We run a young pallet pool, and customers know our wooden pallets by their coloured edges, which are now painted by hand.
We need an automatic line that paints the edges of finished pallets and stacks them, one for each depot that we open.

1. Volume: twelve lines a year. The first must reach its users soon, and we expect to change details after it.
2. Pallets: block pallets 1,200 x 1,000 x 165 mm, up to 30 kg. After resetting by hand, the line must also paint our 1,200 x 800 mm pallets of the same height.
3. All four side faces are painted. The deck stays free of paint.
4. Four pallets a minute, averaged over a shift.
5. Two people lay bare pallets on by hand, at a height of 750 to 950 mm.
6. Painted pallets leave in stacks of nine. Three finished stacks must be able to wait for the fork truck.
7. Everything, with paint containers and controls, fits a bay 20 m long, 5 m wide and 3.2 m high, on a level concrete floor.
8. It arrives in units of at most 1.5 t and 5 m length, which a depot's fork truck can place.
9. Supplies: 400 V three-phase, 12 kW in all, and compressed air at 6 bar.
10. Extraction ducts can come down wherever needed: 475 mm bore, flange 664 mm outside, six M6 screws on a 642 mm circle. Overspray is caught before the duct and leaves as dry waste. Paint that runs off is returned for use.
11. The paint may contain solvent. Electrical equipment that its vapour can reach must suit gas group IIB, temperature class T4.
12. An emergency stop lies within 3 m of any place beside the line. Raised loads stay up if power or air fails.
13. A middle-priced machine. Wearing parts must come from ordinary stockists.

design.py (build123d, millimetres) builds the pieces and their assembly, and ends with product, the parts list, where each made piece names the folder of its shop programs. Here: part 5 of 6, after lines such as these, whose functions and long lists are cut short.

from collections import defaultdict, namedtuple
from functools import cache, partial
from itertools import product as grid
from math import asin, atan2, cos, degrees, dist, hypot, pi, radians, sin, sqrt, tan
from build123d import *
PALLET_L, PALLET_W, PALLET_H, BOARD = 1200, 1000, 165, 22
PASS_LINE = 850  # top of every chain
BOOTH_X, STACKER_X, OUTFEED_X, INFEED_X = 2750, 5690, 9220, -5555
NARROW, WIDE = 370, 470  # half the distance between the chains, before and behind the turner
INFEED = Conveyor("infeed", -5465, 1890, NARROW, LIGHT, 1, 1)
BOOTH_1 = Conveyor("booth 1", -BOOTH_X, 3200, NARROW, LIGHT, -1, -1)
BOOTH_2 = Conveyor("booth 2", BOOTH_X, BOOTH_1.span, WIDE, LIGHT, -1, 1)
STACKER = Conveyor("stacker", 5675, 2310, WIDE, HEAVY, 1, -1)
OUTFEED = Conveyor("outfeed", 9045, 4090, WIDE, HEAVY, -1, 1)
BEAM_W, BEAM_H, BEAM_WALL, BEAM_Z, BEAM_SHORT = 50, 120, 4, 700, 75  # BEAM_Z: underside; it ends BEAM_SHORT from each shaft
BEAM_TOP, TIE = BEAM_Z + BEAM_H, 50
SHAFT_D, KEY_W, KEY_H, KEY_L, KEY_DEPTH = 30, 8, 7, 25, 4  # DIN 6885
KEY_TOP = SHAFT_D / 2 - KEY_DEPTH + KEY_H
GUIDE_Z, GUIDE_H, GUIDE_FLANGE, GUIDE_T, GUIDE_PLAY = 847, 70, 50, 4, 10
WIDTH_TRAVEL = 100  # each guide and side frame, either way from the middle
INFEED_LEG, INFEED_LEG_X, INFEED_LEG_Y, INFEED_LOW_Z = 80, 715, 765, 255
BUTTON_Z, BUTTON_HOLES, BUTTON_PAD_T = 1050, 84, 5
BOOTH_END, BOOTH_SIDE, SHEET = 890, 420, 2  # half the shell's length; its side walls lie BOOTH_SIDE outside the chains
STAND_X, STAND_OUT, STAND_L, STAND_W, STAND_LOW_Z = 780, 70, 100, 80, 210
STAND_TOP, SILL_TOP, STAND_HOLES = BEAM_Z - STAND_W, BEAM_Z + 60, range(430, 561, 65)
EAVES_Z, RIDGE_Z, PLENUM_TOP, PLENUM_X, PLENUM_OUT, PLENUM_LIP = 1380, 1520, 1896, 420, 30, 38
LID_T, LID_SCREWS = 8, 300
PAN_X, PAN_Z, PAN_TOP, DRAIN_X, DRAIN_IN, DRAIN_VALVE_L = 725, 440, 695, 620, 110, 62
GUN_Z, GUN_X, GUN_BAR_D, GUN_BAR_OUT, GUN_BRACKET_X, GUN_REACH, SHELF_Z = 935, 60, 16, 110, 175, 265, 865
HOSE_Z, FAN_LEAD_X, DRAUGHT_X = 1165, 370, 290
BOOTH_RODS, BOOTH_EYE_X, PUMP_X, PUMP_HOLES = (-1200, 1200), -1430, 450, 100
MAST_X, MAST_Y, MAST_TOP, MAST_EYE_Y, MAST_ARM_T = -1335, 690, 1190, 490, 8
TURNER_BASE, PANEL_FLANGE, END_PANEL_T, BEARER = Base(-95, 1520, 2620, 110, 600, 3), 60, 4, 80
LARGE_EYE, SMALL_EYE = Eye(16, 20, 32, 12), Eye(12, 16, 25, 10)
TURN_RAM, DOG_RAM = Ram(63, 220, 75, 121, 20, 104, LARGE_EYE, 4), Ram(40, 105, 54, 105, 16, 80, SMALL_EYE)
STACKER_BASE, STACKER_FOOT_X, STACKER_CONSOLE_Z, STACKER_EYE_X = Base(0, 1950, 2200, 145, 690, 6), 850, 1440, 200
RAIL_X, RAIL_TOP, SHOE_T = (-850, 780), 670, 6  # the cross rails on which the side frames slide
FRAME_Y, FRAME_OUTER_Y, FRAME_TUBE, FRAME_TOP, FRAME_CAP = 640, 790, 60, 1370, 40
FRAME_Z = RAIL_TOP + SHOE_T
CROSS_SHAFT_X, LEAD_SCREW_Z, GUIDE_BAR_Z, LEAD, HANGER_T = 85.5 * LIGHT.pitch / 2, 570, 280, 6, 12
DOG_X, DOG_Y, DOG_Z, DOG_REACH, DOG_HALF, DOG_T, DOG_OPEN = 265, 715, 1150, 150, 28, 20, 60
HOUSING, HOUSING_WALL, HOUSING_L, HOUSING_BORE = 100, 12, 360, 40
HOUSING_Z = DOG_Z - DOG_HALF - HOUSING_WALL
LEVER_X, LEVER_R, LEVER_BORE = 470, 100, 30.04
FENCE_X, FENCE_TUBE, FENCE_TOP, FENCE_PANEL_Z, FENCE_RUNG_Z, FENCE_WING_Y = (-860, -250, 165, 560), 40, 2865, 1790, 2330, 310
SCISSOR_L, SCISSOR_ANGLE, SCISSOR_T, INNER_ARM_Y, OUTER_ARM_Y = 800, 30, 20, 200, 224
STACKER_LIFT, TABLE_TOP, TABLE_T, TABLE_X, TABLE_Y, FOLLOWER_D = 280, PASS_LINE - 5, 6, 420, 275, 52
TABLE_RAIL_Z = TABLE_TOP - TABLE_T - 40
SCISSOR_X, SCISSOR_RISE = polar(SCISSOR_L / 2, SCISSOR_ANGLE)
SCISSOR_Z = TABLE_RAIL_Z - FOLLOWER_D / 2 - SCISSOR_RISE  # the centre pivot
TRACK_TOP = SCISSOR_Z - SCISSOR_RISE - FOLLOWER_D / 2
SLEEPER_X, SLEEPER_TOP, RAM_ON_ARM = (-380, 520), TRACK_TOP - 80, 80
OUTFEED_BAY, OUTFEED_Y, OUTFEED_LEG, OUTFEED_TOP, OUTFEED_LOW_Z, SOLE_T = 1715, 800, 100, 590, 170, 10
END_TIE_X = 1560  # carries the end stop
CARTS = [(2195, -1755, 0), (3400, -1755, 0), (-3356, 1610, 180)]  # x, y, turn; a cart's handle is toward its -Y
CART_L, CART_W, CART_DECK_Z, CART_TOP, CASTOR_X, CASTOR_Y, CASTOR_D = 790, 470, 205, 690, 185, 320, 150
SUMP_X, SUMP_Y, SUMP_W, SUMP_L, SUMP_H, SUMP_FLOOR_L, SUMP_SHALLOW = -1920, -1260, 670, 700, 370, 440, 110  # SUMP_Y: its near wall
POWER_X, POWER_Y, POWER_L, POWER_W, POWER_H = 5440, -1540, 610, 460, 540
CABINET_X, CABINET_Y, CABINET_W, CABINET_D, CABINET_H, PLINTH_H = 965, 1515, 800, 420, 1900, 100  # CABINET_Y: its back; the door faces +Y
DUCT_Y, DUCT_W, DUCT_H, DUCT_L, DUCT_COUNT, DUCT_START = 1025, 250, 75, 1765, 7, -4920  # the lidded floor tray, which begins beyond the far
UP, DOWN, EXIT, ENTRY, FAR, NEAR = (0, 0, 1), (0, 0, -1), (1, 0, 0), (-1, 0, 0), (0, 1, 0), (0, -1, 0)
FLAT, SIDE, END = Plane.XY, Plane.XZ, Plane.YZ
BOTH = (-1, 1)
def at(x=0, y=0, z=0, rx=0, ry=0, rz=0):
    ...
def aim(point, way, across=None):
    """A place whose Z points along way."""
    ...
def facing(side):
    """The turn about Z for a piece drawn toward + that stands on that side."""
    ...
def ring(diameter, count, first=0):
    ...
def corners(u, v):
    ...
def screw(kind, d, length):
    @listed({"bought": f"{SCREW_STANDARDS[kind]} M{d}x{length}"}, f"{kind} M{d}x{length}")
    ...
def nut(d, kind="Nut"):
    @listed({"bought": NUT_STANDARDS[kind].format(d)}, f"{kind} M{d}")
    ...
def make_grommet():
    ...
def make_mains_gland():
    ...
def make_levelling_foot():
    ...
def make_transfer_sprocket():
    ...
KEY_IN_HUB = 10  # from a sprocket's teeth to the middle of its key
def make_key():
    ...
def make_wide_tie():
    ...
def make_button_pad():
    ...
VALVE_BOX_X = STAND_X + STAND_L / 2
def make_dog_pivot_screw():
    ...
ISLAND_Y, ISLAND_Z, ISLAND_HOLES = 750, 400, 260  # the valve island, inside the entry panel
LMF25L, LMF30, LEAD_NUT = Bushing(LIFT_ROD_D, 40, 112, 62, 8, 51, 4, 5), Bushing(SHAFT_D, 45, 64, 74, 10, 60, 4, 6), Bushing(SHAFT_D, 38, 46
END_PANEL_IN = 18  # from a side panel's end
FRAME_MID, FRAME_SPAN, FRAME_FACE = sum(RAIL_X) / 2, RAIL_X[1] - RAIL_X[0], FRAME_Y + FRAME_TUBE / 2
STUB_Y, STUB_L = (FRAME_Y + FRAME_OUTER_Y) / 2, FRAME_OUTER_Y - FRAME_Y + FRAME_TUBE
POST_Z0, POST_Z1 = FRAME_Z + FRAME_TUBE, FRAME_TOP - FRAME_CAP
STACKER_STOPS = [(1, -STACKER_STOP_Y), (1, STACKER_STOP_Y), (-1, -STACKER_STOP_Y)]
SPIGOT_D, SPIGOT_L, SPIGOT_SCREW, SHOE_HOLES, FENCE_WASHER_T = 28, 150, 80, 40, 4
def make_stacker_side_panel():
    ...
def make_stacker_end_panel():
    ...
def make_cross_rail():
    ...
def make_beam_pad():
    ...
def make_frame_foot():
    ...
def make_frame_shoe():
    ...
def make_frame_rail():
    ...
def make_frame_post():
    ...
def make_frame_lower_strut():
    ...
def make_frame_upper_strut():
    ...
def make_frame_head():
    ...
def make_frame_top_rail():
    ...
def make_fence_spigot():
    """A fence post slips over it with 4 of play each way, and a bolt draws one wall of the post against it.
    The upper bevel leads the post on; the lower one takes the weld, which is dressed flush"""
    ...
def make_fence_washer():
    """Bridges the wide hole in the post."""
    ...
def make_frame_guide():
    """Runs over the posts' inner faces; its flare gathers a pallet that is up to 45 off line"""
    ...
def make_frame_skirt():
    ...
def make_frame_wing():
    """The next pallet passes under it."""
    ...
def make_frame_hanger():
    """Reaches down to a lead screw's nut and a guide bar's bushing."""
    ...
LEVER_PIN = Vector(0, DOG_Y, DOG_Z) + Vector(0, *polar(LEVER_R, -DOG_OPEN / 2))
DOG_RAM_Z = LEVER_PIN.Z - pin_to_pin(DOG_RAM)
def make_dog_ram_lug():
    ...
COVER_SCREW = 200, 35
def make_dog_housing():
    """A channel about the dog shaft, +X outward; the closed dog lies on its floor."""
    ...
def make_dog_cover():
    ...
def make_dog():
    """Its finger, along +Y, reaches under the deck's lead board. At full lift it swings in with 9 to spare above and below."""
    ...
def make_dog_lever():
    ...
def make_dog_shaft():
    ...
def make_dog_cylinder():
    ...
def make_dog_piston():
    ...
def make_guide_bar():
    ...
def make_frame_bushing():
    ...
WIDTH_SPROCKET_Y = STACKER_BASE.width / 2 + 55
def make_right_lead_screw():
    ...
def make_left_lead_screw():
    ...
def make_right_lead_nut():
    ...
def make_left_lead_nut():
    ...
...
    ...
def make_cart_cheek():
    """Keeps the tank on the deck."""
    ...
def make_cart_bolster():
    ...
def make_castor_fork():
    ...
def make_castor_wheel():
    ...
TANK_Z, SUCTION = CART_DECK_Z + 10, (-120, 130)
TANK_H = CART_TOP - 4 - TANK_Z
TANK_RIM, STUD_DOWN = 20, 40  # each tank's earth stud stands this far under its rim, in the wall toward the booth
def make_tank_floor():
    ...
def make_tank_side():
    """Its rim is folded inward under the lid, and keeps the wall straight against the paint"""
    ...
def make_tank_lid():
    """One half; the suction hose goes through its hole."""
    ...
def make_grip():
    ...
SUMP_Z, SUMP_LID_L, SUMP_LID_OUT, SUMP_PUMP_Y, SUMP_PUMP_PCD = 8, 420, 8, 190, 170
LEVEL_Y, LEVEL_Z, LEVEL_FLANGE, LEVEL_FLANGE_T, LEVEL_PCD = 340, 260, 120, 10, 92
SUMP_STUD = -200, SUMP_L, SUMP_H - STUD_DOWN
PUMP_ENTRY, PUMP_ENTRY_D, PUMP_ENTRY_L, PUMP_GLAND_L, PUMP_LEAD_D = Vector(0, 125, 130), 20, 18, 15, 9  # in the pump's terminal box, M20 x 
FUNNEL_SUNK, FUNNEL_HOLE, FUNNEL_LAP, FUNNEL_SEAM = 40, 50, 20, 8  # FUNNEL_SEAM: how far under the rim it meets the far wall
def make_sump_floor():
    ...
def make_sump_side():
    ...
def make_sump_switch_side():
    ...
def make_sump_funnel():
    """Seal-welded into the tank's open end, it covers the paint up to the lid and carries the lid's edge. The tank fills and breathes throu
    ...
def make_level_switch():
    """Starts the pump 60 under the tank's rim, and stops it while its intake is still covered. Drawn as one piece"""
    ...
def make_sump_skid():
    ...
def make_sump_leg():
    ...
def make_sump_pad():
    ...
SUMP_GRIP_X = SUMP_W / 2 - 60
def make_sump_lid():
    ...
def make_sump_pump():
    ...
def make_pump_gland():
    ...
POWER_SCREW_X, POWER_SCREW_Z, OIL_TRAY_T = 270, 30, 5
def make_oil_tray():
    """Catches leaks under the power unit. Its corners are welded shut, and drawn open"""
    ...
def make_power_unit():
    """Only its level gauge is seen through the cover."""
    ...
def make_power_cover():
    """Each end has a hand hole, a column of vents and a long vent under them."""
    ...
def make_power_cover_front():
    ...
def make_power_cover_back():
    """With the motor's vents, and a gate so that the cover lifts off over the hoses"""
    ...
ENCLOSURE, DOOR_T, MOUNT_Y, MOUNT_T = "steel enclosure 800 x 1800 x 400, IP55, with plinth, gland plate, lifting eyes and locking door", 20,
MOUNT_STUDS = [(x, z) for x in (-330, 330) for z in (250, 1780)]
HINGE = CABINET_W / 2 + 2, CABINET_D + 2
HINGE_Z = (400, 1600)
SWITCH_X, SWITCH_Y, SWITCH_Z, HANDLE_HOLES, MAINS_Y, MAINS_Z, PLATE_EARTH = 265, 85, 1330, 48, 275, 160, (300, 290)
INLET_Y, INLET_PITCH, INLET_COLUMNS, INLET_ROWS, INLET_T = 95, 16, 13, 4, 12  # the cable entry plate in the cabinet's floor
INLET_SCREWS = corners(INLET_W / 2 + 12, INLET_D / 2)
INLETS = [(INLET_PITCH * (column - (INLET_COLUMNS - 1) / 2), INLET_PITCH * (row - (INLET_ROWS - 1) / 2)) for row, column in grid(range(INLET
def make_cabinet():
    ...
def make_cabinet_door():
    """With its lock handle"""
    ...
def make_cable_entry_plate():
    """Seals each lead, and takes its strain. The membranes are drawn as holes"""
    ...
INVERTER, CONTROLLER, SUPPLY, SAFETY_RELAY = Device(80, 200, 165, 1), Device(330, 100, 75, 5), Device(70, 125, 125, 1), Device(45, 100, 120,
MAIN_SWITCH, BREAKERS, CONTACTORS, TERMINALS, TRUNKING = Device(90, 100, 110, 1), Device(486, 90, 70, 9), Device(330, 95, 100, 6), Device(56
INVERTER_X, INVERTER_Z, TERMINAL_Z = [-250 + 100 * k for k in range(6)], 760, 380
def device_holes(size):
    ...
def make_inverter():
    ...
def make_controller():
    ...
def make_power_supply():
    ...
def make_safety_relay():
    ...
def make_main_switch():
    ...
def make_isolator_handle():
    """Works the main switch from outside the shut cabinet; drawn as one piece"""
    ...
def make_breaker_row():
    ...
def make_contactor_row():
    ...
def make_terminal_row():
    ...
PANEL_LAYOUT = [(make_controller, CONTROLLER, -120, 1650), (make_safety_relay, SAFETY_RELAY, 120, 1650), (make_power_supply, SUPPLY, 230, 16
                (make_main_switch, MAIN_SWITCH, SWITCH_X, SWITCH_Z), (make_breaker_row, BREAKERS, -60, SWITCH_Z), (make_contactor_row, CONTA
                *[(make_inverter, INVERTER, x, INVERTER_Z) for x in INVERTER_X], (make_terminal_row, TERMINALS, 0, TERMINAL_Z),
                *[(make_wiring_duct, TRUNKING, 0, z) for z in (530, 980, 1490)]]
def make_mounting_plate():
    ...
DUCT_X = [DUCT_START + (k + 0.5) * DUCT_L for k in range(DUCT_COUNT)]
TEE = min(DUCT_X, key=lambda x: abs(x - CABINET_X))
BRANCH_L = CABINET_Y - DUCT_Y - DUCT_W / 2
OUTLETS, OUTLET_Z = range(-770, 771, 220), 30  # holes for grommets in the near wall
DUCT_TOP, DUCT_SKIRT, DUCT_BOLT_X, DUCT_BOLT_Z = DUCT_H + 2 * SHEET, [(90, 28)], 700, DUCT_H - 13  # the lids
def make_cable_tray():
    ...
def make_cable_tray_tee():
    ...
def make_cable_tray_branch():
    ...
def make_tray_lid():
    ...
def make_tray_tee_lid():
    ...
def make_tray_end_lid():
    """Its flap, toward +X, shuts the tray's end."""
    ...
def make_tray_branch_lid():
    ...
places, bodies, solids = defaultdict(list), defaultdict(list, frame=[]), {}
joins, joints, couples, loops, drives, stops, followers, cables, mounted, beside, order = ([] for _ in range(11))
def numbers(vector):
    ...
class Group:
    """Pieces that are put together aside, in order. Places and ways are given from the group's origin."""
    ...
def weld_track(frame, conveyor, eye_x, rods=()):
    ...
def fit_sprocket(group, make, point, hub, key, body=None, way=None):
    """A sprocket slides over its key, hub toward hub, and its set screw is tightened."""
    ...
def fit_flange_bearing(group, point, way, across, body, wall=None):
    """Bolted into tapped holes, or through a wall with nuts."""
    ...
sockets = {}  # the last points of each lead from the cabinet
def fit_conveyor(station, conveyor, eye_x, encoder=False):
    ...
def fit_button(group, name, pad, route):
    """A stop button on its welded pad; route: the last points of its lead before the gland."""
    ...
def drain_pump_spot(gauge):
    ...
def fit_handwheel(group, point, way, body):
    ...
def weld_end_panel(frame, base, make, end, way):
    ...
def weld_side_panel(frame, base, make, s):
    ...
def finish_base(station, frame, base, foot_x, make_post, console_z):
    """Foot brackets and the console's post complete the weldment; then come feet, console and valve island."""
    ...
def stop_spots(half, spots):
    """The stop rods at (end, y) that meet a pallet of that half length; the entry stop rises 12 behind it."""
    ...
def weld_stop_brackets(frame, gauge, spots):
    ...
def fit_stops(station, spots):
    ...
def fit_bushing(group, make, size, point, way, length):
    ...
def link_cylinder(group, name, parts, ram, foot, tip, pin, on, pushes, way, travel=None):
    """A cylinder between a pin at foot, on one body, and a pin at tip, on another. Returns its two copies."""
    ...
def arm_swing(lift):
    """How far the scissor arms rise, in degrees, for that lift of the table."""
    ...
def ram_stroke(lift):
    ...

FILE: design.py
def fit_scissor_lift(station):
    low, high, swing = SCISSOR_Z - SCISSOR_RISE, SCISSOR_Z + SCISSOR_RISE, round(arm_swing(STACKER_LIFT)) + 1
    inner_face, outer_face = INNER_ARM_Y + SCISSOR_T / 2, OUTER_ARM_Y - SCISSOR_T / 2
    inner = station.joint("inner scissor", "hinge", (-SCISSOR_X, 0, low), NEAR, range=[0, swing])
    outer = station.joint("outer scissor", "hinge", (0, 0, SCISSOR_Z), FAR, inner, range=[0, 2 * swing])
    table = station.joint("lift table", "hinge", (-SCISSOR_X, 0, high), NEAR, outer, range=[0, swing])
    loops.append({"type": "slot", "between": ["frame", outer], "at": station.point((SCISSOR_X, 0, low)), "axis": FAR, "along": EXIT})
    loops.append({"type": "slot", "between": [table, inner], "at": station.point((SCISSOR_X, 0, high)), "axis": FAR, "along": EXIT})

    arms, slope = station.aside("inner arms", inner), at(z=SCISSOR_Z, ry=-SCISSOR_ANGLE)
    arms.weld(make_inner_spreader, slope * Pos(SPREADER_ON_ARM, 0))
    for s in BOTH:
        arms.weld(make_arm_clevis, slope * at(RAM_ON_ARM, s * CLEVIS_Y, ry=-90), (0, s, 0))
    plates = {s: arms.weld(make_inner_arm, slope * Pos(0, s * INNER_ARM_Y), (0, s, 0)) for s in BOTH}
    for s in BOTH:
        arms.put(make_scissor_bush, aim((-SCISSOR_X, s * inner_face, low), (0, -s, 0)), (0, s, 0), press=plates[s])
    station.add(arms)

    arms, slope = station.aside("outer arms", outer), at(z=SCISSOR_Z, ry=-SCISSOR_ANGLE, rz=180)
    arms.weld(make_outer_spreader, slope * Pos(SPREADER_ON_ARM, 0))
    plates = {s: arms.weld(make_outer_arm, slope * Pos(0, -s * OUTER_ARM_Y), (0, s, 0)) for s in BOTH}
    for s, (x, z) in grid(BOTH, ((0, SCISSOR_Z), (-SCISSOR_X, high))):
        arms.put(make_scissor_bush, aim((x, s * outer_face, z), (0, s, 0)), (0, -s, 0), 60, press=plates[s])
    station.add(arms)
    for s in BOTH:
        station.put(make_scissor_shim, aim((-SCISSOR_X, s * inner_face, low), (0, -s, 0)), [(-150, 0, 0), (0, 0, 900)])
        station.fasten(make_scissor_pin, (-SCISSOR_X, s * outer_face, low), (0, -s, 0))
        station.put(make_scissor_shim, aim((0, s * outer_face, SCISSOR_Z), (0, s, 0)), body=inner)
        station.fasten(make_scissor_pin, (0, s * inner_face, SCISSOR_Z), (0, s, 0), inner)
        station.fasten(make_track_roller, (SCISSOR_X, s * outer_face, low), (0, -s, 0), outer)
        station.fasten(nut(20, "Thin nut"), (SCISSOR_X, s * (outer_face + SCISSOR_T), low), (0, s, 0), outer)

    along = (Vector(RAM_TIP) - Vector(RAM_FOOT)).normalized()
    case = station.joint("lift cylinder", "hinge", RAM_FOOT, FAR, range=[-20, 20])
    ram = station.joint("stacker lift", "slide", RAM_TIP, along, case, range=[0, ram_stroke(STACKER_LIFT)])
    loops.append({"between": [ram, inner], "at": station.point(RAM_TIP), "axis": FAR})
    parts = station.unit([(make_oil_cylinder, case), (make_oil_piston, ram)], aim(Vector(RAM_TIP) - along * OIL_RAM.out, along, Vector(FAR).cross(along)), ENTRY, 150)
    # Bore 63 at 50 bar. The proportional valve meters 22 l/min up and 14 down, and creeps at 20 mm/s wherever the load is picked up or set down.
    # The brake is the load-holding valve
    drives.append({"joint": ram, "by": parts, "rated": 14000, "peak": 15500, "speed": 115, "brake": True})
    for (x, _, z), body, way in ((RAM_FOOT, "frame", EXIT), (RAM_TIP, inner, ENTRY)):
        for s in BOTH:
            station.put(make_scissor_shim, aim((x, s * (CLEVIS_Y - CLEVIS_T / 2 - BUSH_FLANGE - SHIM_T - 0.2), z), (0, -s, 0)), way, 60, body)
        station.put(make_ram_pin, aim((x, -CLEVIS_Y - CLEVIS_T / 2, z), FAR), FAR, 90, body)
        station.fasten(nut(20, "Lock nut"), (x, -CLEVIS_Y - CLEVIS_T / 2, z), NEAR, body)

    top = station.aside("table", table)
    top.weld(make_lift_table, at(z=TABLE_TOP - TABLE_T / 2))
    for s in BOTH:
        top.weld(make_table_rail, at(0, s * TRACK_Y, TABLE_RAIL_Z + 20), DOWN)
        top.weld(make_pivot_lug, at(-SCISSOR_X, s * INNER_ARM_Y, high, ry=180), DOWN)
        top.weld(make_roller_keeper, at(0, s * OUTER_ARM_Y, high, rx=180), DOWN)
    station.add(top)
    for s in BOTH:
        past_table = [(0, 70 * s, 0), (0, 0, 900)]
        station.put(make_scissor_shim, aim((-SCISSOR_X, s * outer_face, high), (0, s, 0)), [(-150, 0, 0), (0, 0, 900)], body=table)
        station.fasten(make_scissor_pin, (-SCISSOR_X, s * inner_face, high), (0, s, 0), table, past_table)
        station.put(make_track_roller, aim((SCISSOR_X, s * inner_face, high), (0, s, 0)), [(0, 45 * s, 0), (-80, 0, 0), *past_table], body=inner)
        station.fasten(nut(20, "Thin nut"), (SCISSOR_X, s * (inner_face - SCISSOR_T), high), (0, -s, 0), inner, [(200, 0, 0), (0, 0, 900)])


def fence_posts(s):
    """Each post's place, its bolt toward +X. The first bolt locates the fence along the line, the others across it."""
    return [at(x, s * FRAME_Y, rz=-90 * s if k else 0) for k, x in enumerate(FENCE_X)]


def height_eye():
    return at(FENCE_X[-1], FRAME_Y + FENCE_TUBE / 2 + HEIGHT_EYE_Y, FENCE_HEAD, rz=HEIGHT_EYE_TURN)


def weld_fence(side, s):
    fence, y, z = side.aside("fence"), s * FRAME_Y, (FRAME_TOP + FENCE_HEAD) / 2
    sill, head = FRAME_TOP + FENCE_TUBE / 2, FENCE_TOP - FENCE_TUBE / 2
    rails = [[(make_fence_entry_rail, sill), (make_fence_entry_rail, FENCE_PANEL_Z), (make_entry_mesh, FENCE_HEAD - MESH_H / 2)],
             [(make_fence_rung, FENCE_PANEL_Z), (make_fence_rung, FENCE_RUNG_Z)],
             [(make_fence_exit_rail, sill), (make_fence_exit_rail, FENCE_PANEL_Z), (make_exit_mesh, FENCE_HEAD - MESH_H / 2)]]
    fence.weld(make_fence_post, at(FENCE_X[0], s * FENCE_WING_Y, z))
    fence.weld(make_fence_wing_sill, at(FENCE_X[0], s * WING_MID, sill))
    fence.weld(make_wing_mesh, at(FENCE_X[0], s * WING_MID, z + FENCE_TUBE / 2))
    fence.weld(make_fence_post, fence_posts(s)[0] * at(z=z))
    for (x, _), bay, post in zip(FENCE_BAYS, rails, fence_posts(s)[1:]):
        for make, height in bay:
            fence.weld(make, at(x, y, height))
        fence.weld(make_fence_post, post * at(z=z))
    fence.weld(make_fence_top_rail, at((FENCE_X[0] + FENCE_X[-1]) / 2, y, head))
    fence.weld(make_fence_wing_head, at(FENCE_X[0], s * (WING_MID - FENCE_TUBE / 2), head))
    for make, bay in ((make_fence_entry_sheet, 0), (make_fence_exit_sheet, 2)):
        fence.weld(make, at(FENCE_BAYS[bay][0], y + s * (FENCE_TUBE + 1.5) / 2), (0, s, 0))
    if s > 0:
        fence.weld(make_height_sensor_arm, at(FENCE_X[-1], y + (FENCE_TUBE + HEIGHT_ARM_L) / 2, head), FAR)
        fence.put(make_height_sensor, height_eye(), DOWN)
        fence.put(screw("Cap screw", 8, 12), height_eye() * at(z=2), UP, 70)
    side.add(fence)
    for post in fence_posts(s):
        face, way = (post * Pos(FENCE_TUBE / 2, 0, FRAME_TOP + SPIGOT_SCREW)).position, post.x_axis.direction
        side.fasten(make_fence_washer, face, way)
        side.fasten(screw("Bolt", 8, 25), face + way * FENCE_WASHER_T, way)


def fit_dogs(side, s, word):
    y, outward = s * DOG_Y, (0, s, 0)
    dogs = side.joint(f"{word} dogs", "hinge", (0, y, DOG_Z), (s, 0, 0), side.body, range=[0, DOG_OPEN])
    key = Vector(0, s * sin(radians(DOG_OPEN)), cos(radians(DOG_OPEN)))
    fingers = [side.put(make_dog, aim((x, y, DOG_Z), (s, 0, 0), key), outward, 100, dogs) for x in (-DOG_X, DOG_X)]
    rotor = side.aside("dog shaft", dogs)
    rotor.put(make_dog_shaft, aim((0, y, DOG_Z), EXIT, key))
    for x in (-DOG_X, DOG_X):
        rotor.put(make_key, aim((x, y, DOG_Z), EXIT, key), key)
    side.add(rotor, EXIT)
    for end in BOTH:
        fit_flange_bearing(side, (end * (DOG_X + HOUSING / 2), y, DOG_Z), (end, 0, 0), FAR, dogs)
    side.put(make_key, aim((LEVER_X - 2, y, DOG_Z), EXIT, key), key, 40, dogs)
    side.put(make_dog_lever, aim((LEVER_X, y, DOG_Z), (s, 0, 0), key), EXIT, 100, dogs)
    for x in (-DOG_X, DOG_X, LEVER_X):
        side.fasten(screw("Set screw", 6, 10), Vector(x, y, DOG_Z) + key * (KEY_TOP + 10), key, dogs)
    for x in (-DOG_X, DOG_X):
        side.put(make_dog_cover, at(x, y, DOG_Z, rz=facing(s)), outward)
        for k in BOTH:
            side.fasten(screw("Cap screw", 6, 10), (x + k * (HOUSING / 2 + SHEET), y + s * COVER_SCREW[0], DOG_Z + COVER_SCREW[1]), (k, 0, 0))
    face, y = LEVER_X + DOG_T / 2, s * LEVER_PIN.Y
    foot, tip = ((face + SMALL_EYE.width / 2, y, z) for z in (DOG_RAM_Z, LEVER_PIN.Z))
    parts = link_cylinder(side, f"{word} dog cylinder", (make_dog_cylinder, make_dog_piston), DOG_RAM, foot, tip, EXIT, side.body, dogs, outward)
    drives.append({"joint": dogs, "by": parts, "rated": 45, "peak": 54, "speed": 120})  # bore 40 at 6 bar, pulling on a lever of 87
    side.fasten(make_dog_pivot_screw, (face, y, DOG_RAM_Z), EXIT)
    side.fasten(make_dog_pivot_screw, (face, y, LEVER_PIN.Z), EXIT, dogs)
    return fingers


def build_side_frame(station, s, word):
    """Returns the frame's joint and its two lead nuts."""
    y, outward, half = s * FRAME_Y, (0, s, 0), FRAME_TUBE / 2
    name = station.joint(f"{word} side frame", "slide", (0, y, GUIDE_BAR_Z), outward, range=[-WIDTH_TRAVEL, WIDTH_TRAVEL])
    side = Group(name, station.origin, name)
    side.weld(make_frame_rail, at(FRAME_MID, y, FRAME_Z + half))
    for x in RAIL_X:
        side.weld(make_frame_foot, at(x, s * STUB_Y, FRAME_Z + half))
        for post_y in (FRAME_Y, FRAME_OUTER_Y):
            side.weld(make_frame_post, at(x, s * post_y, (POST_Z0 + POST_Z1) / 2))
        side.weld(make_frame_head, at(x, s * STUB_Y, FRAME_TOP - FRAME_CAP / 2))
    side.weld(make_frame_lower_strut, at(0, y, (POST_Z0 + HOUSING_Z - FRAME_TUBE) / 2))
    side.weld(make_frame_rail, at(FRAME_MID, y, HOUSING_Z - half))
    side.weld(make_frame_upper_strut, at(0, y, (HOUSING_Z + POST_Z1) / 2))
    housings = [side.weld(make_dog_housing, at(x, s * DOG_Y, DOG_Z, rz=90 * s)) for x in (-DOG_X, DOG_X)]
    side.weld(make_frame_top_rail, at(FRAME_MID, y, FRAME_TOP - FRAME_CAP / 2))
    for post in fence_posts(s):
        side.weld(make_fence_spigot, post * Pos((FENCE_TUBE - SPIGOT_D) / 2 - 2, 0, FRAME_TOP))
    side.weld(make_frame_guide, at(0, y - s * half, PASS_LINE + GUIDE_H / 2, rx=facing(s)), (0, -s, 0))
    pad = at(RAIL_X[1] + half, s * FRAME_OUTER_Y, BUTTON_Z + 150)
    if s < 0:
        side.weld(make_button_pad, pad, EXIT)
    side.weld(make_frame_wing, at(RAIL_X[0] - half - 2, rz=facing(s)), ENTRY)
    side.weld(make_frame_skirt, at(FRAME_MID, s * (FRAME_FACE + 1.5)), EXIT)
    side.weld(make_dog_ram_lug, at(LEVER_X + DOG_T / 2 - 6, rz=facing(s)), outward)
    for end in BOTH:
        side.weld(make_frame_hanger, at(end * CROSS_SHAFT_X, s * (FRAME_FACE + HANGER_T / 2)), outward)
    for x in RAIL_X:
        side.put(make_frame_shoe, at(x, s * STUB_Y, RAIL_TOP), DOWN)
        for k in BOTH:
            side.fasten(screw("Countersunk screw", 4, 10), (x, s * STUB_Y + k * SHOE_HOLES / 2, RAIL_TOP + 0.5), DOWN)
    nuts = []
    for end in BOTH:
        x, face = end * CROSS_SHAFT_X, s * (FRAME_FACE + HANGER_T)
        fit_bushing(side, make_frame_bushing, LMF30, (x, face, GUIDE_BAR_Z), outward, 20)
        nuts.append(fit_bushing(side, make_left_lead_nut if s > 0 else make_right_lead_nut, LEAD_NUT, (x, face, LEAD_SCREW_Z), outward, 25))
    fingers = fit_dogs(side, s, word)
    stops.append({"joint": f"{word} dogs", "at": DOG_OPEN, "between": [fingers[0], housings[0]]})
    weld_fence(side, s)
    if s < 0:
        fit_button(side, "stacker", pad, [(pad.position.X + 30, s * FRAME_OUTER_Y, z) for z in (400, FRAME_Z)])
    station.add(side)
    return name, nuts

def fit_width_screws(station, frames):
    """A handwheel turns two pairs of self-locking lead screws, which move the side frames in or out together."""
    y, wall, turns = STACKER_BASE.width / 2, STACKER_BASE.t, 360 * WIDTH_TRAVEL / LEAD
    sprockets = []
    for end, name in zip(BOTH, ("entry width screw", "stacker width")):
        x = end * CROSS_SHAFT_X
        station.put(make_guide_bar, aim((x, 0, GUIDE_BAR_Z), FAR), NEAR)
        station.joint(name, "hinge", (x, 0, LEAD_SCREW_Z), FAR, range=[-turns, turns])
        screws = {-1: station.put(make_right_lead_screw, aim((x, 0, LEAD_SCREW_Z), NEAR, UP), NEAR, body=name)}
        station.put(make_screw_coupling, aim((x, 0, LEAD_SCREW_Z), FAR, DOWN), [(0, 100, 0), (-60 * end, 0, 0), (0, 0, -700)], body=name)
        screws[1] = station.put(make_left_lead_screw, aim((x, 0, LEAD_SCREW_Z), FAR, UP), FAR, body=name)
        for s in BOTH:
            station.fasten(screw("Set screw", 8, 12), (x, s * 18, LEAD_SCREW_Z - SHAFT_D / 2 - 12), DOWN, name, [(45, 0, 0), (0, 0, -600)])
            fit_flange_bearing(station, (x, s * y, GUIDE_BAR_Z), (0, s, 0), UP, "frame", wall)
            fit_flange_bearing(station, (x, s * y, LEAD_SCREW_Z), (0, s, 0), UP, name, wall)
        station.put(make_key, aim((x, WIDTH_SPROCKET_Y + KEY_IN_HUB, LEAD_SCREW_Z), FAR, UP), UP, 40, name)
        sprockets.append(fit_sprocket(station, make_transfer_sprocket, (x, WIDTH_SPROCKET_Y, LEAD_SCREW_Z), FAR, UP, name))
    chain = station.put(make_width_chain, at(0, WIDTH_SPROCKET_Y, LEAD_SCREW_Z), "threaded")
    fit_handwheel(station, (CROSS_SHAFT_X, WIDTH_SPROCKET_Y + 35, LEAD_SCREW_Z), FAR, name)
    couples.append({"follows": "entry width screw", "drive": name, "between": sprockets, "belt": chain})
    for s, (frame, nuts) in zip(BOTH, frames):
        couples.append({"follows": frame, "drive": name, "ratio": LEAD / 360, "between": [nuts[1], screws[s]], "unit": True})


def build_stacker(line):
    station, base = Group("stacker", at(STACKER_X)), STACKER_BASE
    frame, spots = station.aside("frame"), stop_spots(PALLET_W / 2, STACKER_STOPS)
    weld_side_panel(frame, base, make_stacker_side_panel, -1)
    for x, top in [(x, RAIL_TOP) for x in RAIL_X] + [(x, SLEEPER_TOP) for x in SLEEPER_X]:
        frame.weld(make_cross_rail, at(x, 0, top - BEARER / 2), FAR)
    for end in BOTH:
        weld_end_panel(frame, base, make_stacker_end_panel, end, FAR)
    weld_side_panel(frame, base, make_stacker_side_panel, 1)
    for s in BOTH:
        frame.weld(make_foot_clevis, at(RAM_FOOT[0], s * CLEVIS_Y, RAM_FOOT[2]))
        frame.weld(make_scissor_track, at(sum(SLEEPER_X) / 2, s * TRACK_Y, TRACK_TOP - 40))
        frame.weld(make_pivot_lug, at(-SCISSOR_X, s * OUTER_ARM_Y, SCISSOR_Z - SCISSOR_RISE))
        frame.weld(make_roller_keeper, at(0, s * INNER_ARM_Y, SCISSOR_Z - SCISSOR_RISE))
        for x in RAIL_X:
            frame.weld(make_beam_pad, at(x, s * WIDE, (RAIL_TOP + BEAM_Z) / 2))
    weld_track(frame, STACKER, STACKER_EYE_X)
    weld_stop_brackets(frame, WIDE, spots)
    finish_base(station, frame, base, STACKER_FOOT_X, make_stacker_console_post, STACKER_CONSOLE_Z)
    fit_stops(station, spots)
    fit_scissor_lift(station)
    fit_conveyor(station, STACKER, STACKER_EYE_X)
    fit_width_screws(station, [build_side_frame(station, s, word) for s, word in zip(BOTH, ("near", "far"))])
    line.add(station)


def build_outfeed(line):
    station = Group("outfeed", at(OUTFEED_X))
    frame, rows, leg_z = station.aside("frame"), (-OUTFEED_BAY, 0, OUTFEED_BAY), (SOLE_T + OUTFEED_TOP) / 2
    for x in rows:
        frame.weld(make_outfeed_leg, at(x, -OUTFEED_Y, leg_z))
        frame.weld(make_outfeed_brace, at(x, 0, OUTFEED_LOW_Z + 80))
        frame.weld(make_outfeed_cross_rail, at(x, 0, OUTFEED_TOP - BEARER / 2))
        frame.weld(make_outfeed_leg, at(x, OUTFEED_Y, leg_z))
        for s in BOTH:
            mounted.append(frame.weld(make_outfeed_sole, at(x, s * OUTFEED_Y, SOLE_T / 2, rz=facing(s)), DOWN))
            frame.weld(make_outfeed_leg_cap, at(x, s * OUTFEED_Y, OUTFEED_TOP + 1.5))
            frame.weld(make_outfeed_riser, at(x, s * WIDE, (OUTFEED_TOP + BEAM_Z) / 2))
            if x < OUTFEED_BAY:
                middle = x + OUTFEED_BAY / 2
                frame.weld(make_outfeed_side_rail, at(middle, s * OUTFEED_Y, OUTFEED_LOW_Z))
                frame.weld(make_outfeed_panel, at(middle, s * (OUTFEED_Y + 25)))
                frame.weld(make_outfeed_side_rail, at(middle, s * OUTFEED_Y, OUTFEED_TOP - 40))
    eye_x = END_TIE_X - 70
    weld_track(frame, OUTFEED, eye_x)
    frame.weld(make_wide_tie, at(END_TIE_X, 0, BEAM_Z + TIE / 2))
    frame.weld(make_end_stop, at())
    pads = {s: aim((0, s * OUTFEED_Y, OUTFEED_TOP + 3), (0, s, 0), UP) for s in BOTH}
    for pad in pads.values():
        frame.weld(make_button_pad, pad)
    station.add(frame)
    fit_conveyor(station, OUTFEED, eye_x)
    for s, word in zip(BOTH, ("near", "far")):
        fit_button(station, f"outfeed {word}", pads[s], [(x, s * (OUTFEED_Y - 90), OUTFEED_TOP + 5) for x in (-OUTFEED_BAY - 100, -150)])
    line.add(station)


def fit_grip(group, point, way, along, sheet):
    group.put(make_grip, aim(point, way, along), way)
    for s in BOTH:
        group.fasten(screw("Cap screw", 6, 12), Vector(point) + Vector(along) * s * GRIP_HOLES / 2 - Vector(way) * sheet, -Vector(way))


earth_studs = {}  # where each tank's bonding lead is clipped on


def fit_earth_stud(tank, name, point, t, then=()):
    """A screw and nut through a bare spot of the wall that looks along +Y"""
    tank.fasten(screw("Cap screw", 6, 20), Vector(point) - Vector(0, t, 0), NEAR, then=then)
    tank.fasten(nut(6), point, FAR)
    earth_studs[name] = [tank.point(Vector(point) + Vector(0, out, 0)) for out in (60, 20 - t)]


def build_cart(line, number, x, y, turn):
    """A cart only stands there on its braked castors, and is wheeled away once its hoses are lifted out."""
    name = line.joint(f"cart {number}", "slide", (x, y, 0), (0, 1 if y > 0 else -1, 0), range=[0, CART_L], loose=True)
    cart = Group(name, at(x, y, rz=turn), name)
    cart.weld(make_cart_deck, at())
    cart.weld(make_push_handle, at())
    bolsters = [cart.weld(make_cart_bolster, at(0, TANK_Y + s * 180, CART_DECK_Z + 5)) for s in BOTH]
    for s in BOTH:
        cart.weld(make_cart_cheek, at(s * (TANK_W / 2 + 1.5)))
        cart.weld(make_castor_bearer, at(0, s * (CASTOR_Y - 30), CASTOR_TOP + AXLE_PLATE / 2), DOWN)
    for u, v in corners(CASTOR_X, CASTOR_Y - 30):
        place = at(u, v, rz=facing(-v))
        castor = [cart.copy(make_castor_fork, place), cart.copy(make_castor_wheel, place * aim((0, -30, CASTOR_D / 2), EXIT))]
        cart.step(castor, castor, DOWN)
        for a, b in CASTOR_HOLES:
            cart.fasten(screw("Cap screw", 8, 12), (u + a, v + b, CASTOR_TOP - 4), DOWN)
    tank = cart.aside("tank")
    floor = tank.weld(make_tank_floor, at(0, TANK_Y, TANK_Z))
    sides = [tank.weld(make_tank_side, at(s * (TANK_W / 2 - 1.5), TANK_Y, TANK_Z, rz=facing(-s)), (s, 0, 0)) for s in BOTH]
    fit_grip(tank, (0, TANK_Y - TANK_L / 2, TANK_Z + TANK_H - 90), NEAR, EXIT, 1.5)
    fit_earth_stud(tank, name, (0, TANK_Y + TANK_L / 2, TANK_Z + TANK_H - STUD_DOWN), 1.5)
    cart.add(tank)
    joins.extend([floor, bolster, "rests"] for bolster in bolsters)
    for s in BOTH:
        half, v = cart.aside(f"lid {s + 2}"), TANK_Y + s * (TANK_L / 4 + 2.5)
        half.put(make_tank_lid, at(0, v, TANK_Z + TANK_H, rz=facing(s)), rests=sides)
        fit_grip(half, (0, v, TANK_Z + TANK_H + 1.5), UP, EXIT, 1.5)
        half.put(make_grommet, at(s * SUCTION[0], v + s * SUCTION[1], TANK_Z + TANK_H + 0.5))
        cart.add(half)
    line.add(cart, (0, 1 if y > 0 else -1, 0))


def build_sump(line):
    """It stands under booth 1's drain, and is pulled out to be cleaned."""
    name = line.joint("pump tank", "slide", (SUMP_X, SUMP_Y, 0), NEAR, range=[0, SUMP_L], loose=True)
    sump = Group(name, at(SUMP_X, SUMP_Y), name)
    sump.weld(make_sump_floor, at())
    funnel = sump.weld(make_sump_funnel, at())
    sides = [sump.weld(make, at(s * (SUMP_W - SHEET) / 2), (s, 0, 0)) for s, make in zip(BOTH, (make_sump_switch_side, make_sump_side))]
    sump.weld(make_sump_skid, at(0, 35, SUMP_Z / 2), DOWN)
    for s in BOTH:
        sump.weld(make_sump_leg, at(s * (SUMP_W / 2 + 15), SUMP_L - 25, (SUMP_H - 40 + SUMP_Z) / 2), (s, 0, 0))
        sump.weld(make_sump_pad, at(s * (SUMP_W / 2 + 15), SUMP_L - 25, SUMP_Z / 2), DOWN)
    sump.put(make_level_switch, aim((-SUMP_W / 2, LEVEL_Y, LEVEL_Z), ENTRY, FAR), ENTRY)
    for u, v in ring(LEVEL_PCD, 4, 45):
        sump.fasten(screw("Cap screw", 6, 20), (-SUMP_W / 2 - LEVEL_FLANGE_T, LEVEL_Y + u, LEVEL_Z + v), ENTRY)
        sump.fasten(nut(6), (SHEET - SUMP_W / 2, LEVEL_Y + u, LEVEL_Z + v), EXIT)
    fit_earth_stud(sump, name, SUMP_STUD, SHEET, then=[(0, 0, -FUNNEL_SUNK / 2), (0, -SUMP_FLOOR_L, 0), (0, 0, SUMP_H)])  # its screw comes in under the funnel
    top, z = sump.aside("lid"), SUMP_H + 3
    top.put(make_sump_lid, at(), rests=[*sides, funnel])
    top.put(make_sump_pump, at(0, SUMP_PUMP_Y, z))
    for x, y in ring(SUMP_PUMP_PCD + 30, 4, 45):
        top.fasten(screw("Cap screw", 6, 20), (x, SUMP_PUMP_Y + y, z + 8), UP)
        top.fasten(nut(6), (x, SUMP_PUMP_Y + y, SUMP_H), DOWN)
    top.fasten(make_pump_gland, PUMP_ENTRY + Vector(0, SUMP_PUMP_Y, z), FAR)
    for s in BOTH:
        fit_grip(top, (s * SUMP_GRIP_X, SUMP_PUMP_Y, z), UP, FAR, 3)
    sump.add(top)
    line.add(sump, NEAR)


def build_power_unit(line):
    unit = Group("hydraulic unit", at(POWER_X, POWER_Y))
    base = unit.put(make_oil_tray, at())
    unit.put(make_power_unit, at(), rests=base)
    cover = unit.aside("cover")
    cover.weld(make_power_cover, at())
    cover.weld(make_power_cover_front, at(0, (SHEET - POWER_W) / 2), NEAR)
    cover.weld(make_power_cover_back, at(0, (POWER_W - SHEET) / 2), FAR)
    unit.add(cover)
    for x, s in corners(POWER_SCREW_X, 1):
        unit.fasten(screw("Cap screw", 5, 8), (x, s * POWER_W / 2, POWER_SCREW_Z), (0, s, 0))
    line.add(unit, NEAR)


def tray_walls():
    """The middle of each section's far wall, and of the branch's; +Y looks out of the tray."""
    return [at(x, DUCT_Y + DUCT_W / 2) for x in DUCT_X] + [at(CABINET_X + DUCT_W / 2, CABINET_Y - BRANCH_L / 2, rz=-90)]


def lay_trays(line):
    """The trays are anchored to the floor behind the line. The leads are laid in, and the lids bolted on."""
    trays, branch = Group("cable trays"), at(CABINET_X, CABINET_Y - BRANCH_L / 2)
    for x in DUCT_X:
        mounted.append(trays.put(make_cable_tray_tee if x == TEE else make_cable_tray, at(x, DUCT_Y)))
    mounted.append(trays.put(make_cable_tray_branch, branch))
    for wall in tray_walls():
        trays.fasten(screw("Cap screw", 6, 12), (wall * Pos(0, -SHEET, OUTLET_Z)).position, -wall.y_axis.direction, then=[(0, 0, DUCT_H)])
        trays.fasten(nut(6), (wall * Pos(Z=OUTLET_Z)).position, wall.y_axis.direction)
    bolts = [(Vector(x + s * DUCT_BOLT_X, DUCT_Y + DUCT_W / 2, DUCT_BOLT_Z), Vector(FAR)) for x, s in grid(DUCT_X, BOTH)]
    bolts += [(branch.position + Vector(s * DUCT_W / 2, 0, DUCT_BOLT_Z), Vector(s, 0, 0)) for s in BOTH]
    for point, way in bolts:
        trays.rivet(point, way)
    for x in DUCT_X:
        make = make_tray_end_lid if x in (DUCT_X[0], DUCT_X[-1]) else make_tray_tee_lid if x == TEE else make_tray_lid
        trays.put(make, at(x, DUCT_Y, rz=facing(x - DUCT_X[0])))
    trays.put(make_tray_branch_lid, branch)
    for point, way in bolts:
        trays.fasten(screw("Bolt", 8, 20), point + way * SHEET, way)
    line.add(trays)


def build_cabinet(line):
    cabinet, face = Group("cabinet", at(CABINET_X, CABINET_Y)), MOUNT_Y + MOUNT_T
    mounted.append(cabinet.put(make_cabinet, at()))
    cabinet.put(make_cable_entry_plate, at(0, INLET_Y, PLINTH_H + SHEET), [(0, 0, 40), (0, CABINET_D, 0)])
    for u, v in INLET_SCREWS:
        cabinet.fasten(screw("Cap screw", 6, 20), (u, INLET_Y + v, PLINTH_H + SHEET + INLET_T), UP, then=[(0, CABINET_D, 0)])
    panel = cabinet.aside("panel")
    panel.put(make_mounting_plate, at(0, MOUNT_Y + MOUNT_T / 2))
    for make, size, x, z in PANEL_LAYOUT:
        panel.put(make, at(x, face, z), FAR)
        for u, v in device_holes(size):
            panel.fasten(screw("Cap screw", 4, 8), (x + u, face + 3, z + v), FAR)
    panel.fasten(screw("Cap screw", 4, 8), (PLATE_EARTH[0], face, PLATE_EARTH[1]), FAR)
    cabinet.add(panel, FAR)
    for x, z in MOUNT_STUDS:
        cabinet.fasten(screw("Bolt", 8, 16), (x, face, z), FAR)
    cabinet.put(make_isolator_handle, at(CABINET_W / 2, SWITCH_Y, SWITCH_Z), EXIT)
    for s in BOTH:
        cabinet.fasten(screw("Cap screw", 4, 10), (CABINET_W / 2 - SHEET, SWITCH_Y, SWITCH_Z + s * HANDLE_HOLES / 2), ENTRY, then=[(-25, 0, 0), (0, CABINET_D, 0)])
    cabinet.fasten(make_mains_gland, (CABINET_W / 2, MAINS_Y, MAINS_Z), EXIT)
    door = cabinet.joint("cabinet door", "hinge", (HINGE[0] + 3, HINGE[1], HINGE_Z[0]), DOWN, range=[0, 120], lifts_off=True)
    cabinet.put(make_cabinet_door, at(), [(0, 0, 45), (0, 200, 0)], body=door)
    line.add(cabinet, FAR)


def lead(d, finish, points, body="frame", moving=0):
    """A cable or hose along straight runs with bends of four diameters. Its last few points (moving) ride on that body."""
    points = [Vector(p) for p in points]
    ways = [(b - a).normalized() for a, b in zip(points, points[1:])]
    through = [["frame", numbers(points[0]), numbers(ways[0])]]
    for k in range(1, len(points) - 1):
        back = 4 * d * tan(radians(ways[k - 1].get_angle(ways[k])) / 2) + 1
        on = body if k >= len(points) - moving else "frame"
        through += [[on, numbers(points[k] + way * step), numbers(way)] for way, step in ((ways[k - 1], -back), (ways[k], back))]
    cables.append({"d": d, "finish": finish, "through": [*through, [body, numbers(points[-1]), numbers(ways[-1])]]})


POWER_CABLE, SIGNAL_CABLE, EARTH_WIRE, AIR_HOSE, HOSE = "black rubber", "grey plastic", "green plastic", "blue plastic", "#8a8a8a rubber"
OVER_TRAY = DUCT_TOP + 20
SUCTION_HOSE_D, DRAIN_HOSE_D = 22, 19  # bores 16 and 13
outlets = defaultdict(int)  # how many leads pass the grommet at each x


def from_cabinet(start, inlet):
    """From a terminal down through a membrane of the entry plate, to its layer in the branch tray."""
    u, v = inlet
    x, y = CABINET_X + u, CABINET_Y + INLET_Y + v
    return [start, (*start[:2], 290), (x, y, PLINTH_H + 60), (x, y, 25 - 0.7 * v)]


def from_tray(line, d, start, end):
    """Along its lane from start, out through the nearest grommet that has room and no foot before it, over the floor and up to the first point of end."""
    (x0, lane, floor), (x, y, _), wall, room = start, end[0], DUCT_Y - DUCT_W / 2, ring(12.5, 3, 90)
    feet = [foot.position.X + 45 for foot in places[make_levelling_foot.title] if 0 < foot.position.Y < wall]
    outlet = min((u for u in map(sum, grid(DUCT_X, OUTLETS)) if outlets[u] < len(room) and all(abs(u - foot) > 120 for foot in feet)), key=lambda u: abs(u - x))
    if not outlets[outlet]:
        line.put(make_grommet, aim((outlet, wall + SHEET / 2, OUTLET_Z), NEAR), NEAR, 10)
    u, _, z = Vector(outlet, 0, OUTLET_Z) + SIDE.from_local_coords((*room[outlets[outlet]], 0))
    outlets[outlet] += 1
    edge, along = wall - 50, [(u + (130 if x0 > u else -130), lane, floor), (u, lane, z)] if abs(u - x0) > 220 else [(u, wall + 40, z)]
    if y > DUCT_Y:
        across = [(u, edge, z), (u, edge, OVER_TRAY), (x, y, OVER_TRAY)]
    elif y > edge - 220:
        across = [(u, min(y, edge), z)] + [(x, min(y, edge), z)] * (abs(u - x) > 9 * d)
    else:
        across = [(u, edge, z), (u, edge - 100, d / 2 + 1), (x, y, d / 2 + 1)]
    return [start, *along, *across, *end]

def wire_line(line):
    """One lead from the cabinet to each motor, sensor, valve bank, stop button and console.
    In the floor tray the power leads lie along the far wall, 40 or more from the others."""
    ends = dict(sockets)
    for c, spent in ((BOOTH_1, 1), (BOOTH_2, -1)):
        x, y, z = c.x + FAN_LEAD_X, c.gauge - 20, PLENUM_TOP + 90
        u, v = c.x + BOOTH_END + 70, c.gauge + BOOTH_SIDE - 60
        ends[f"{c.name} fan"] = [(u, v, 300), (u, v, RIDGE_Z), (x, y + 170, RIDGE_Z), (x, y + 170, z), (x, y, z), (x, y, z - 180), (c.x + 115, 85, z - 180), (c.x + 115, 85, z), (c.x + 45, 85, z)]
        x, z = c.x + DRAUGHT_X, PLENUM_TOP + LID_T + 25
        ends[f"{c.name} draught switch"] = [(u, v + 12, 300), (u, v + 12, RIDGE_Z), (x, y + 170, RIDGE_Z), (x, y + 170, z), (x, y + 28, z)]
        ends[f"{c.name} valves"] = [(c.x - spent * (VALVE_BOX_X + 120), 40 * spent, 175)]
    x, y, z = PUMP_ENTRY + places[make_sump_pump.title][0].position
    ends["tank pump"] = [(x + 150, SUMP_Y + SUMP_L + 40, SUMP_H + 35), (x, y + 70, SUMP_H + 35), (x, y + 70, z), (x, y - PUMP_ENTRY_L, z)]
    ends["level switch"] = [(SUMP_X - SUMP_W / 2 - LEVEL_FLANGE_T - x, SUMP_Y + LEVEL_Y + y, LEVEL_Z) for x, y in ((60, 150), (10, 80), (10, 32))]
    ends["oil pump"] = [(POWER_X + 135, POWER_Y + y, 370) for y in (300, 158)]
    ends["oil solenoids"] = [(POWER_X + 155, POWER_Y + y, 420) for y in (280, 158)]
    for (c, first, height), (word, aside) in grid(((INFEED, INFEED_X + INFEED_LEG_X - 100, BEAM_Z - 30), (OUTFEED, OUTFEED_X - OUTFEED_BAY - 100, OUTFEED_TOP + 5)), (("eye", 0), ("earth", 10))):
        x, y, z = ends[f"{c.name} {word}"][0]
        ends[f"{c.name} {word}"] = [(first, aside, height), (x, aside, height), (x, y, height), (x, y, z)]
    for s, word in zip(BOTH, ("near", "far")):
        x, y, z = BOOTH_1.x + MAST_X, s * MAST_EYE_Y, MAST_TOP + 52
        under_beams = [(x, v, BEAM_Z - 25) for v in (MAST_EYE_Y, -MAST_Y)] if s < 0 else [(x, MAST_Y, 300)]
        ends[f"{word} entry eye"] = [*under_beams, (x, s * MAST_Y, z), (x - 95, y + s * 100, z), (x - 95, y, z), (x - 95, y, MAST_TOP + 25)]
    ends["lift eye"] = [tuple(Vector(RAM_FOOT) + (Vector(RAM_TIP) - Vector(RAM_FOOT)).normalized() * 110 + Vector(STACKER_X, y, 0)) for y in (135, 75)]
    x, y, z = STACKER_X + FENCE_X[-1], FRAME_Y + FRAME_TUBE / 2 + 12, FENCE_HEAD - 12
    ends["height eye"] = [(x + 40, 800, 560), (x, y, 1000), (x, y, z), *[tuple((at(STACKER_X) * height_eye() * Pos(30 + gap, 0, -12)).position) for gap in (50, 0)]]

    sizes = {"motor": 10, "fan": 8, "pump": PUMP_LEAD_D, "valves": 8, "island": 8, "console": 7, "button": 6, "solenoids": 5, "eye": 5, "switch": 5, "encoder": 5, "earth": 5}
    finishes = {"motor": POWER_CABLE, "fan": POWER_CABLE, "pump": POWER_CABLE, "earth": EARTH_WIRE}
    riders = {"height eye": ("far side frame", 4), "lift eye": ("lift cylinder", 1), "stacker button": ("near side frame", 3)}
    free = {False: INLETS[:-INLET_COLUMNS], True: INLETS[-INLET_COLUMNS:]}  # the power leads have the front row
    filled, inverters, terminals = defaultdict(int), iter(INVERTER_X), (CABINET_Y + MOUNT_Y + 22, TERMINAL_Z - TERMINALS.height / 2)

    *screws, first = [(wall * Pos(0, -SHEET - 3, OUTLET_Z + 5)).position for wall in tray_walls()]  # the trays' earth wire goes from screw to screw
    inlet = free[False].pop(INLET_COLUMNS - 1)
    lead(5, EARTH_WIRE, [*from_cabinet((CABINET_X + 2.4 * inlet[0], *terminals), inlet), first])
    lead(5, EARTH_WIRE, [first, (first.X - 15, screws[0].Y - 15, first.Z), screws[DUCT_X.index(TEE)]])
    for pair in zip(screws, screws[1:]):
        lead(5, EARTH_WIRE, pair)

    for name in sorted(ends, key=lambda n: ends[n][0][0]):
        kind, end = name.split()[-1], ends[name]
        d, power, onward = sizes[kind], finishes.get(kind) == POWER_CABLE, end[0][0] > CABINET_X
        layer, slot = divmod(filled[power, onward], 70)
        filled[power, onward] += d + 1
        inlet, lane = free[power].pop(0), DUCT_Y + (112 - slot - d / 2 if power else slot + d / 2 - 58)
        start = (CABINET_X + next(inverters), CABINET_Y + 150, INVERTER_Z - INVERTER.height / 2) if kind == "motor" else (CABINET_X + 2.4 * inlet[0], *terminals)
        way = from_cabinet(start, inlet) + from_tray(line, d, (CABINET_X + inlet[0], lane, SHEET + d / 2 + 9 * layer), end)
        lead(d, finishes.get(kind, SIGNAL_CABLE), way, *riders.get(name, ()))
    x, y, front, side = CABINET_X + SWITCH_X, CABINET_Y + MAINS_Y, CABINET_Y + MOUNT_Y + MOUNT_T + MAIN_SWITCH.depth, CABINET_X + CABINET_W / 2
    lead(18, POWER_CABLE, [(x, front, SWITCH_Z), (x, y, SWITCH_Z), (x, y, MAINS_Z), (side + 100, y, MAINS_Z), (side + 100, y, 10), (side + 100, y + 200, 10)])  # the mains


def bond_tanks():
    """A lead from each booth's earth screw to the tanks that its paint runs through. The clip on the tank's stud is left out"""
    low = OVER_TRAY + 12
    for c, tank, aside in ((BOOTH_1, "cart 3", 30), (BOOTH_1, "pump tank", 40), (BOOTH_2, "cart 1", 30)):
        (x, y, z), (u, v, _) = sockets[f"{c.name} earth"][0], earth_studs[tank][0]
        lead(5, EARTH_WIRE, [(x, y, z), (x, y - aside, z), (x, y - aside, low), (u, y - aside, low), (u, v, low), *earth_studs[tank]])


def wire_cabinet():
    """The looms between the devices, drawn in front of the wiring ducts"""
    switch, breakers, starters, supply = make_main_switch, make_breaker_row, make_contactor_row, make_power_supply
    plc, relay, terminals, face = make_controller, make_safety_relay, make_terminal_row, CABINET_Y + MOUNT_Y + MOUNT_T
    power = [(switch, 0, breakers, 8), (breakers, 7, supply, 0), (breakers, 8, starters, 0), (starters, 1, breakers, 0), (breakers, 6, starters, 2), (starters, 4, terminals, 3)]
    power += [(breakers, k, make_inverter, k) for k in range(len(INVERTER_X))]
    signals = [(supply, 0, plc, 0), (supply, 0, relay, 0), (plc, 2, terminals, 6), (plc, 3, starters, 3), (relay, 1, starters, 1), (relay, 0, terminals, 10)]

    def terminal(make, module, end):
        modules = [(size, x + ((k + 0.5) / size.modules - 0.5) * size.width, z) for other, size, x, z in PANEL_LAYOUT if other == make for k in range(size.modules)]
        size, x, z = modules[module]
        return Vector(CABINET_X + x, face + size.depth - 12, z + end * 0.4 * size.height)

    looms = [(d, finish, terminal(source, i, -1), terminal(load, j, 1))
             for d, finish, wires in ((8, POWER_CABLE, power), (5, SIGNAL_CABLE, signals), (5, EARTH_WIRE, [(switch, 0, terminals, 13)])) for source, i, load, j in wires]
    looms.append((5, EARTH_WIRE, terminal(terminals, 12, -1), Vector(CABINET_X + PLATE_EARTH[0], face + 4, PLATE_EARTH[1])))
    for source, z in ((terminal(plc, 4, -1), INVERTER_Z + 25), (terminal(relay, 1, 1), INVERTER_Z - 25)):  # field bus and safe torque off, looped through all the inverters
        ports = [Vector(CABINET_X + x + aside, face + INVERTER.depth, z) for x in INVERTER_X[::-1] for aside in (15, -15)]
        looms.append((5, SIGNAL_CABLE, source, ports[0]))
        for a, b in zip(ports[1::2], ports[2::2]):
            lead(5, SIGNAL_CABLE, [a, a + Vector(0, 24, 0), b + Vector(0, 24, 0), b])
    for k, (d, finish, a, b) in enumerate(looms):
        y = face + 195 + 8 * k - 3 * max(k - len(power), 0)
        lead(d, finish, [a, (a.X, y, a.Z), (b.X, y, b.Z), b])


def pipe_booth(c, spent, cart):
    """Paint from the cart through the pump to each gun's filter, and pilot air from the pneumatic box to each gun."""
    wall, pump_z = c.gauge + BOOTH_SIDE, (BEAM_Z + SILL_TOP) / 2
    pump_x, pump_y = c.x + PUMP_X, wall + STAND_L + 110
    x, y, _ = (at(*cart[:2], rz=cart[2]) * Pos(-120, TANK_Y + TANK_L / 4 + 2.5 + 130)).position
    over, clear = CART_TOP + 100, y - spent * 180
    lead(SUCTION_HOSE_D, HOSE, [(x, y, TANK_Z + 20), (x, y, over), (x, clear, over), (x, clear, 125), (x + 200, clear, 125), (pump_x, pump_y, 125), (pump_x, pump_y, pump_z - 330)])
    x, y, z = c.x - spent * (VALVE_BOX_X + 45), pump_y + 150, pump_z + 95
    lead(10, AIR_HOSE, [(x, -30 * spent, 175), (x, -30 * spent, 128), (x, y, 128), (pump_x + 170, y, 128), (pump_x + 170, pump_y, z), (pump_x + 110, pump_y, z)])  # drives the pump
    for k, (s, end) in enumerate(corners(1, 1)):
        x, y, out = c.x + end * GUN_X, s * (wall + GUN_BAR_OUT), wall + GUN_REACH + 30 + 14 * k
        z, rise, port = HOSE_Z - 6 * s, c.x + 330 - 14 * k, pump_z - 90 - 14 * k
        lead(8, HOSE, [(pump_x - 27, pump_y, port), (rise, pump_y, port), (rise, out, port), (rise, out, z), (x + 5, out, z), (x + 5, y - s * 50, z), (x, y - s * 50, GUN_Z + 112)])
        start, rise = (c.x - spent * (VALVE_BOX_X + 60 + 15 * k), 40 * spent), c.x - 260 - 14 * k
        lead(6, AIR_HOSE, [(*start, 175), (*start, 100), (start[0], out, 100), (rise, out, 100), (rise, out, z), (x - 6, out, z), (x - 6, y - s * 20, z), (x - 6, y - s * 20, GUN_Z + 22)])


def pipe_drains():
    """What drains from each booth goes back to its cart, and leaves the hose above the paint, so that it can't siphon back."""
    over, low = CART_TOP + 90, 125
    (x, y, _), (u, v, _) = ((at(*cart[:2], rz=cart[2]) * Pos(-SUCTION[0], TANK_Y - TANK_L / 4 - 2.5 - SUCTION[1])).position for cart in (CARTS[2], CARTS[0]))
    pump_y, down, rise, z = SUMP_Y + SUMP_PUMP_Y, SUMP_X - SUMP_W / 2 - 90, x + CART_W + 100, SUMP_H + 19
    lead(14, HOSE, [(SUMP_X - 83, pump_y, z), (down, pump_y, z), (down, pump_y, low), (down, y, low), (rise, y, low), (rise, y, over), (x, y, over), (x, y, CART_TOP - 100)])
    pump, drain = drain_pump_spot(WIDE) + Vector(BOOTH_2.x, 70, 0), (BOOTH_2.x - DRAIN_X, DRAIN_IN - WIDE - BOOTH_SIDE)
    suction, delivery, air = pump + Vector(-122, 0, -85), pump + Vector(-62, 0, 80), pump + Vector(0, 60, 0)
    lead(DRAIN_HOSE_D, HOSE, [(*drain, PAN_Z - DRAIN_VALVE_L - 50), (*drain, 90), (drain[0], pump.Y, 90), suction - Vector(80, 0, 0), suction])
    y = CARTS[0][1] + CART_L / 2 + 60
    lead(14, HOSE, [delivery, (u, pump.Y, delivery.Z), (u, pump.Y - 350, low), (u, y, low), (u, y, over), (u, v, over), (u, v, CART_TOP - 100)])
    x = BOOTH_2.x + VALVE_BOX_X + 45
    lead(8, AIR_HOSE, [(x, -60, 175), (x, -60, low), (air.X, air.Y + 80, low), air + Vector(0, 80, 0), air])


def pipe_island(origin, base, cylinders):
    """Each cylinder has a valve of the station's island, and a lead back from its end switches.
    It is given as (its hoses, as points from under the frame to the port; its body; how many points move with it)."""
    face, low = origin + base.x - base.length / 2 + END_PANEL_IN + END_PANEL_T + 75, 150
    for valve, (hoses, body, moving) in enumerate(cylinders):
        for port, points in enumerate(hoses):
            points = [(origin + x, y, z) for x, y, z in points]
            x, y = face + 40 + 20 * valve + 10 * port, ISLAND_Y - 90 + 40 * valve + 14 * port
            way = [Vector(p) for p in ((face, y, ISLAND_Z), (x, y, ISLAND_Z), (x, y, low), (x, points[0][1], low), (*points[0][:2], low), *points)]
            lead(8, AIR_HOSE, way, body, moving)
        aside, last = Vector(7, 7, 7), (way[-1] - way[-2]).normalized()
        lead(4, SIGNAL_CABLE, [way[0] + Vector(0, 7, 7), *(p + aside for p in way[1:-1]), way[-1] + aside - last * aside.dot(last)], body, moving)
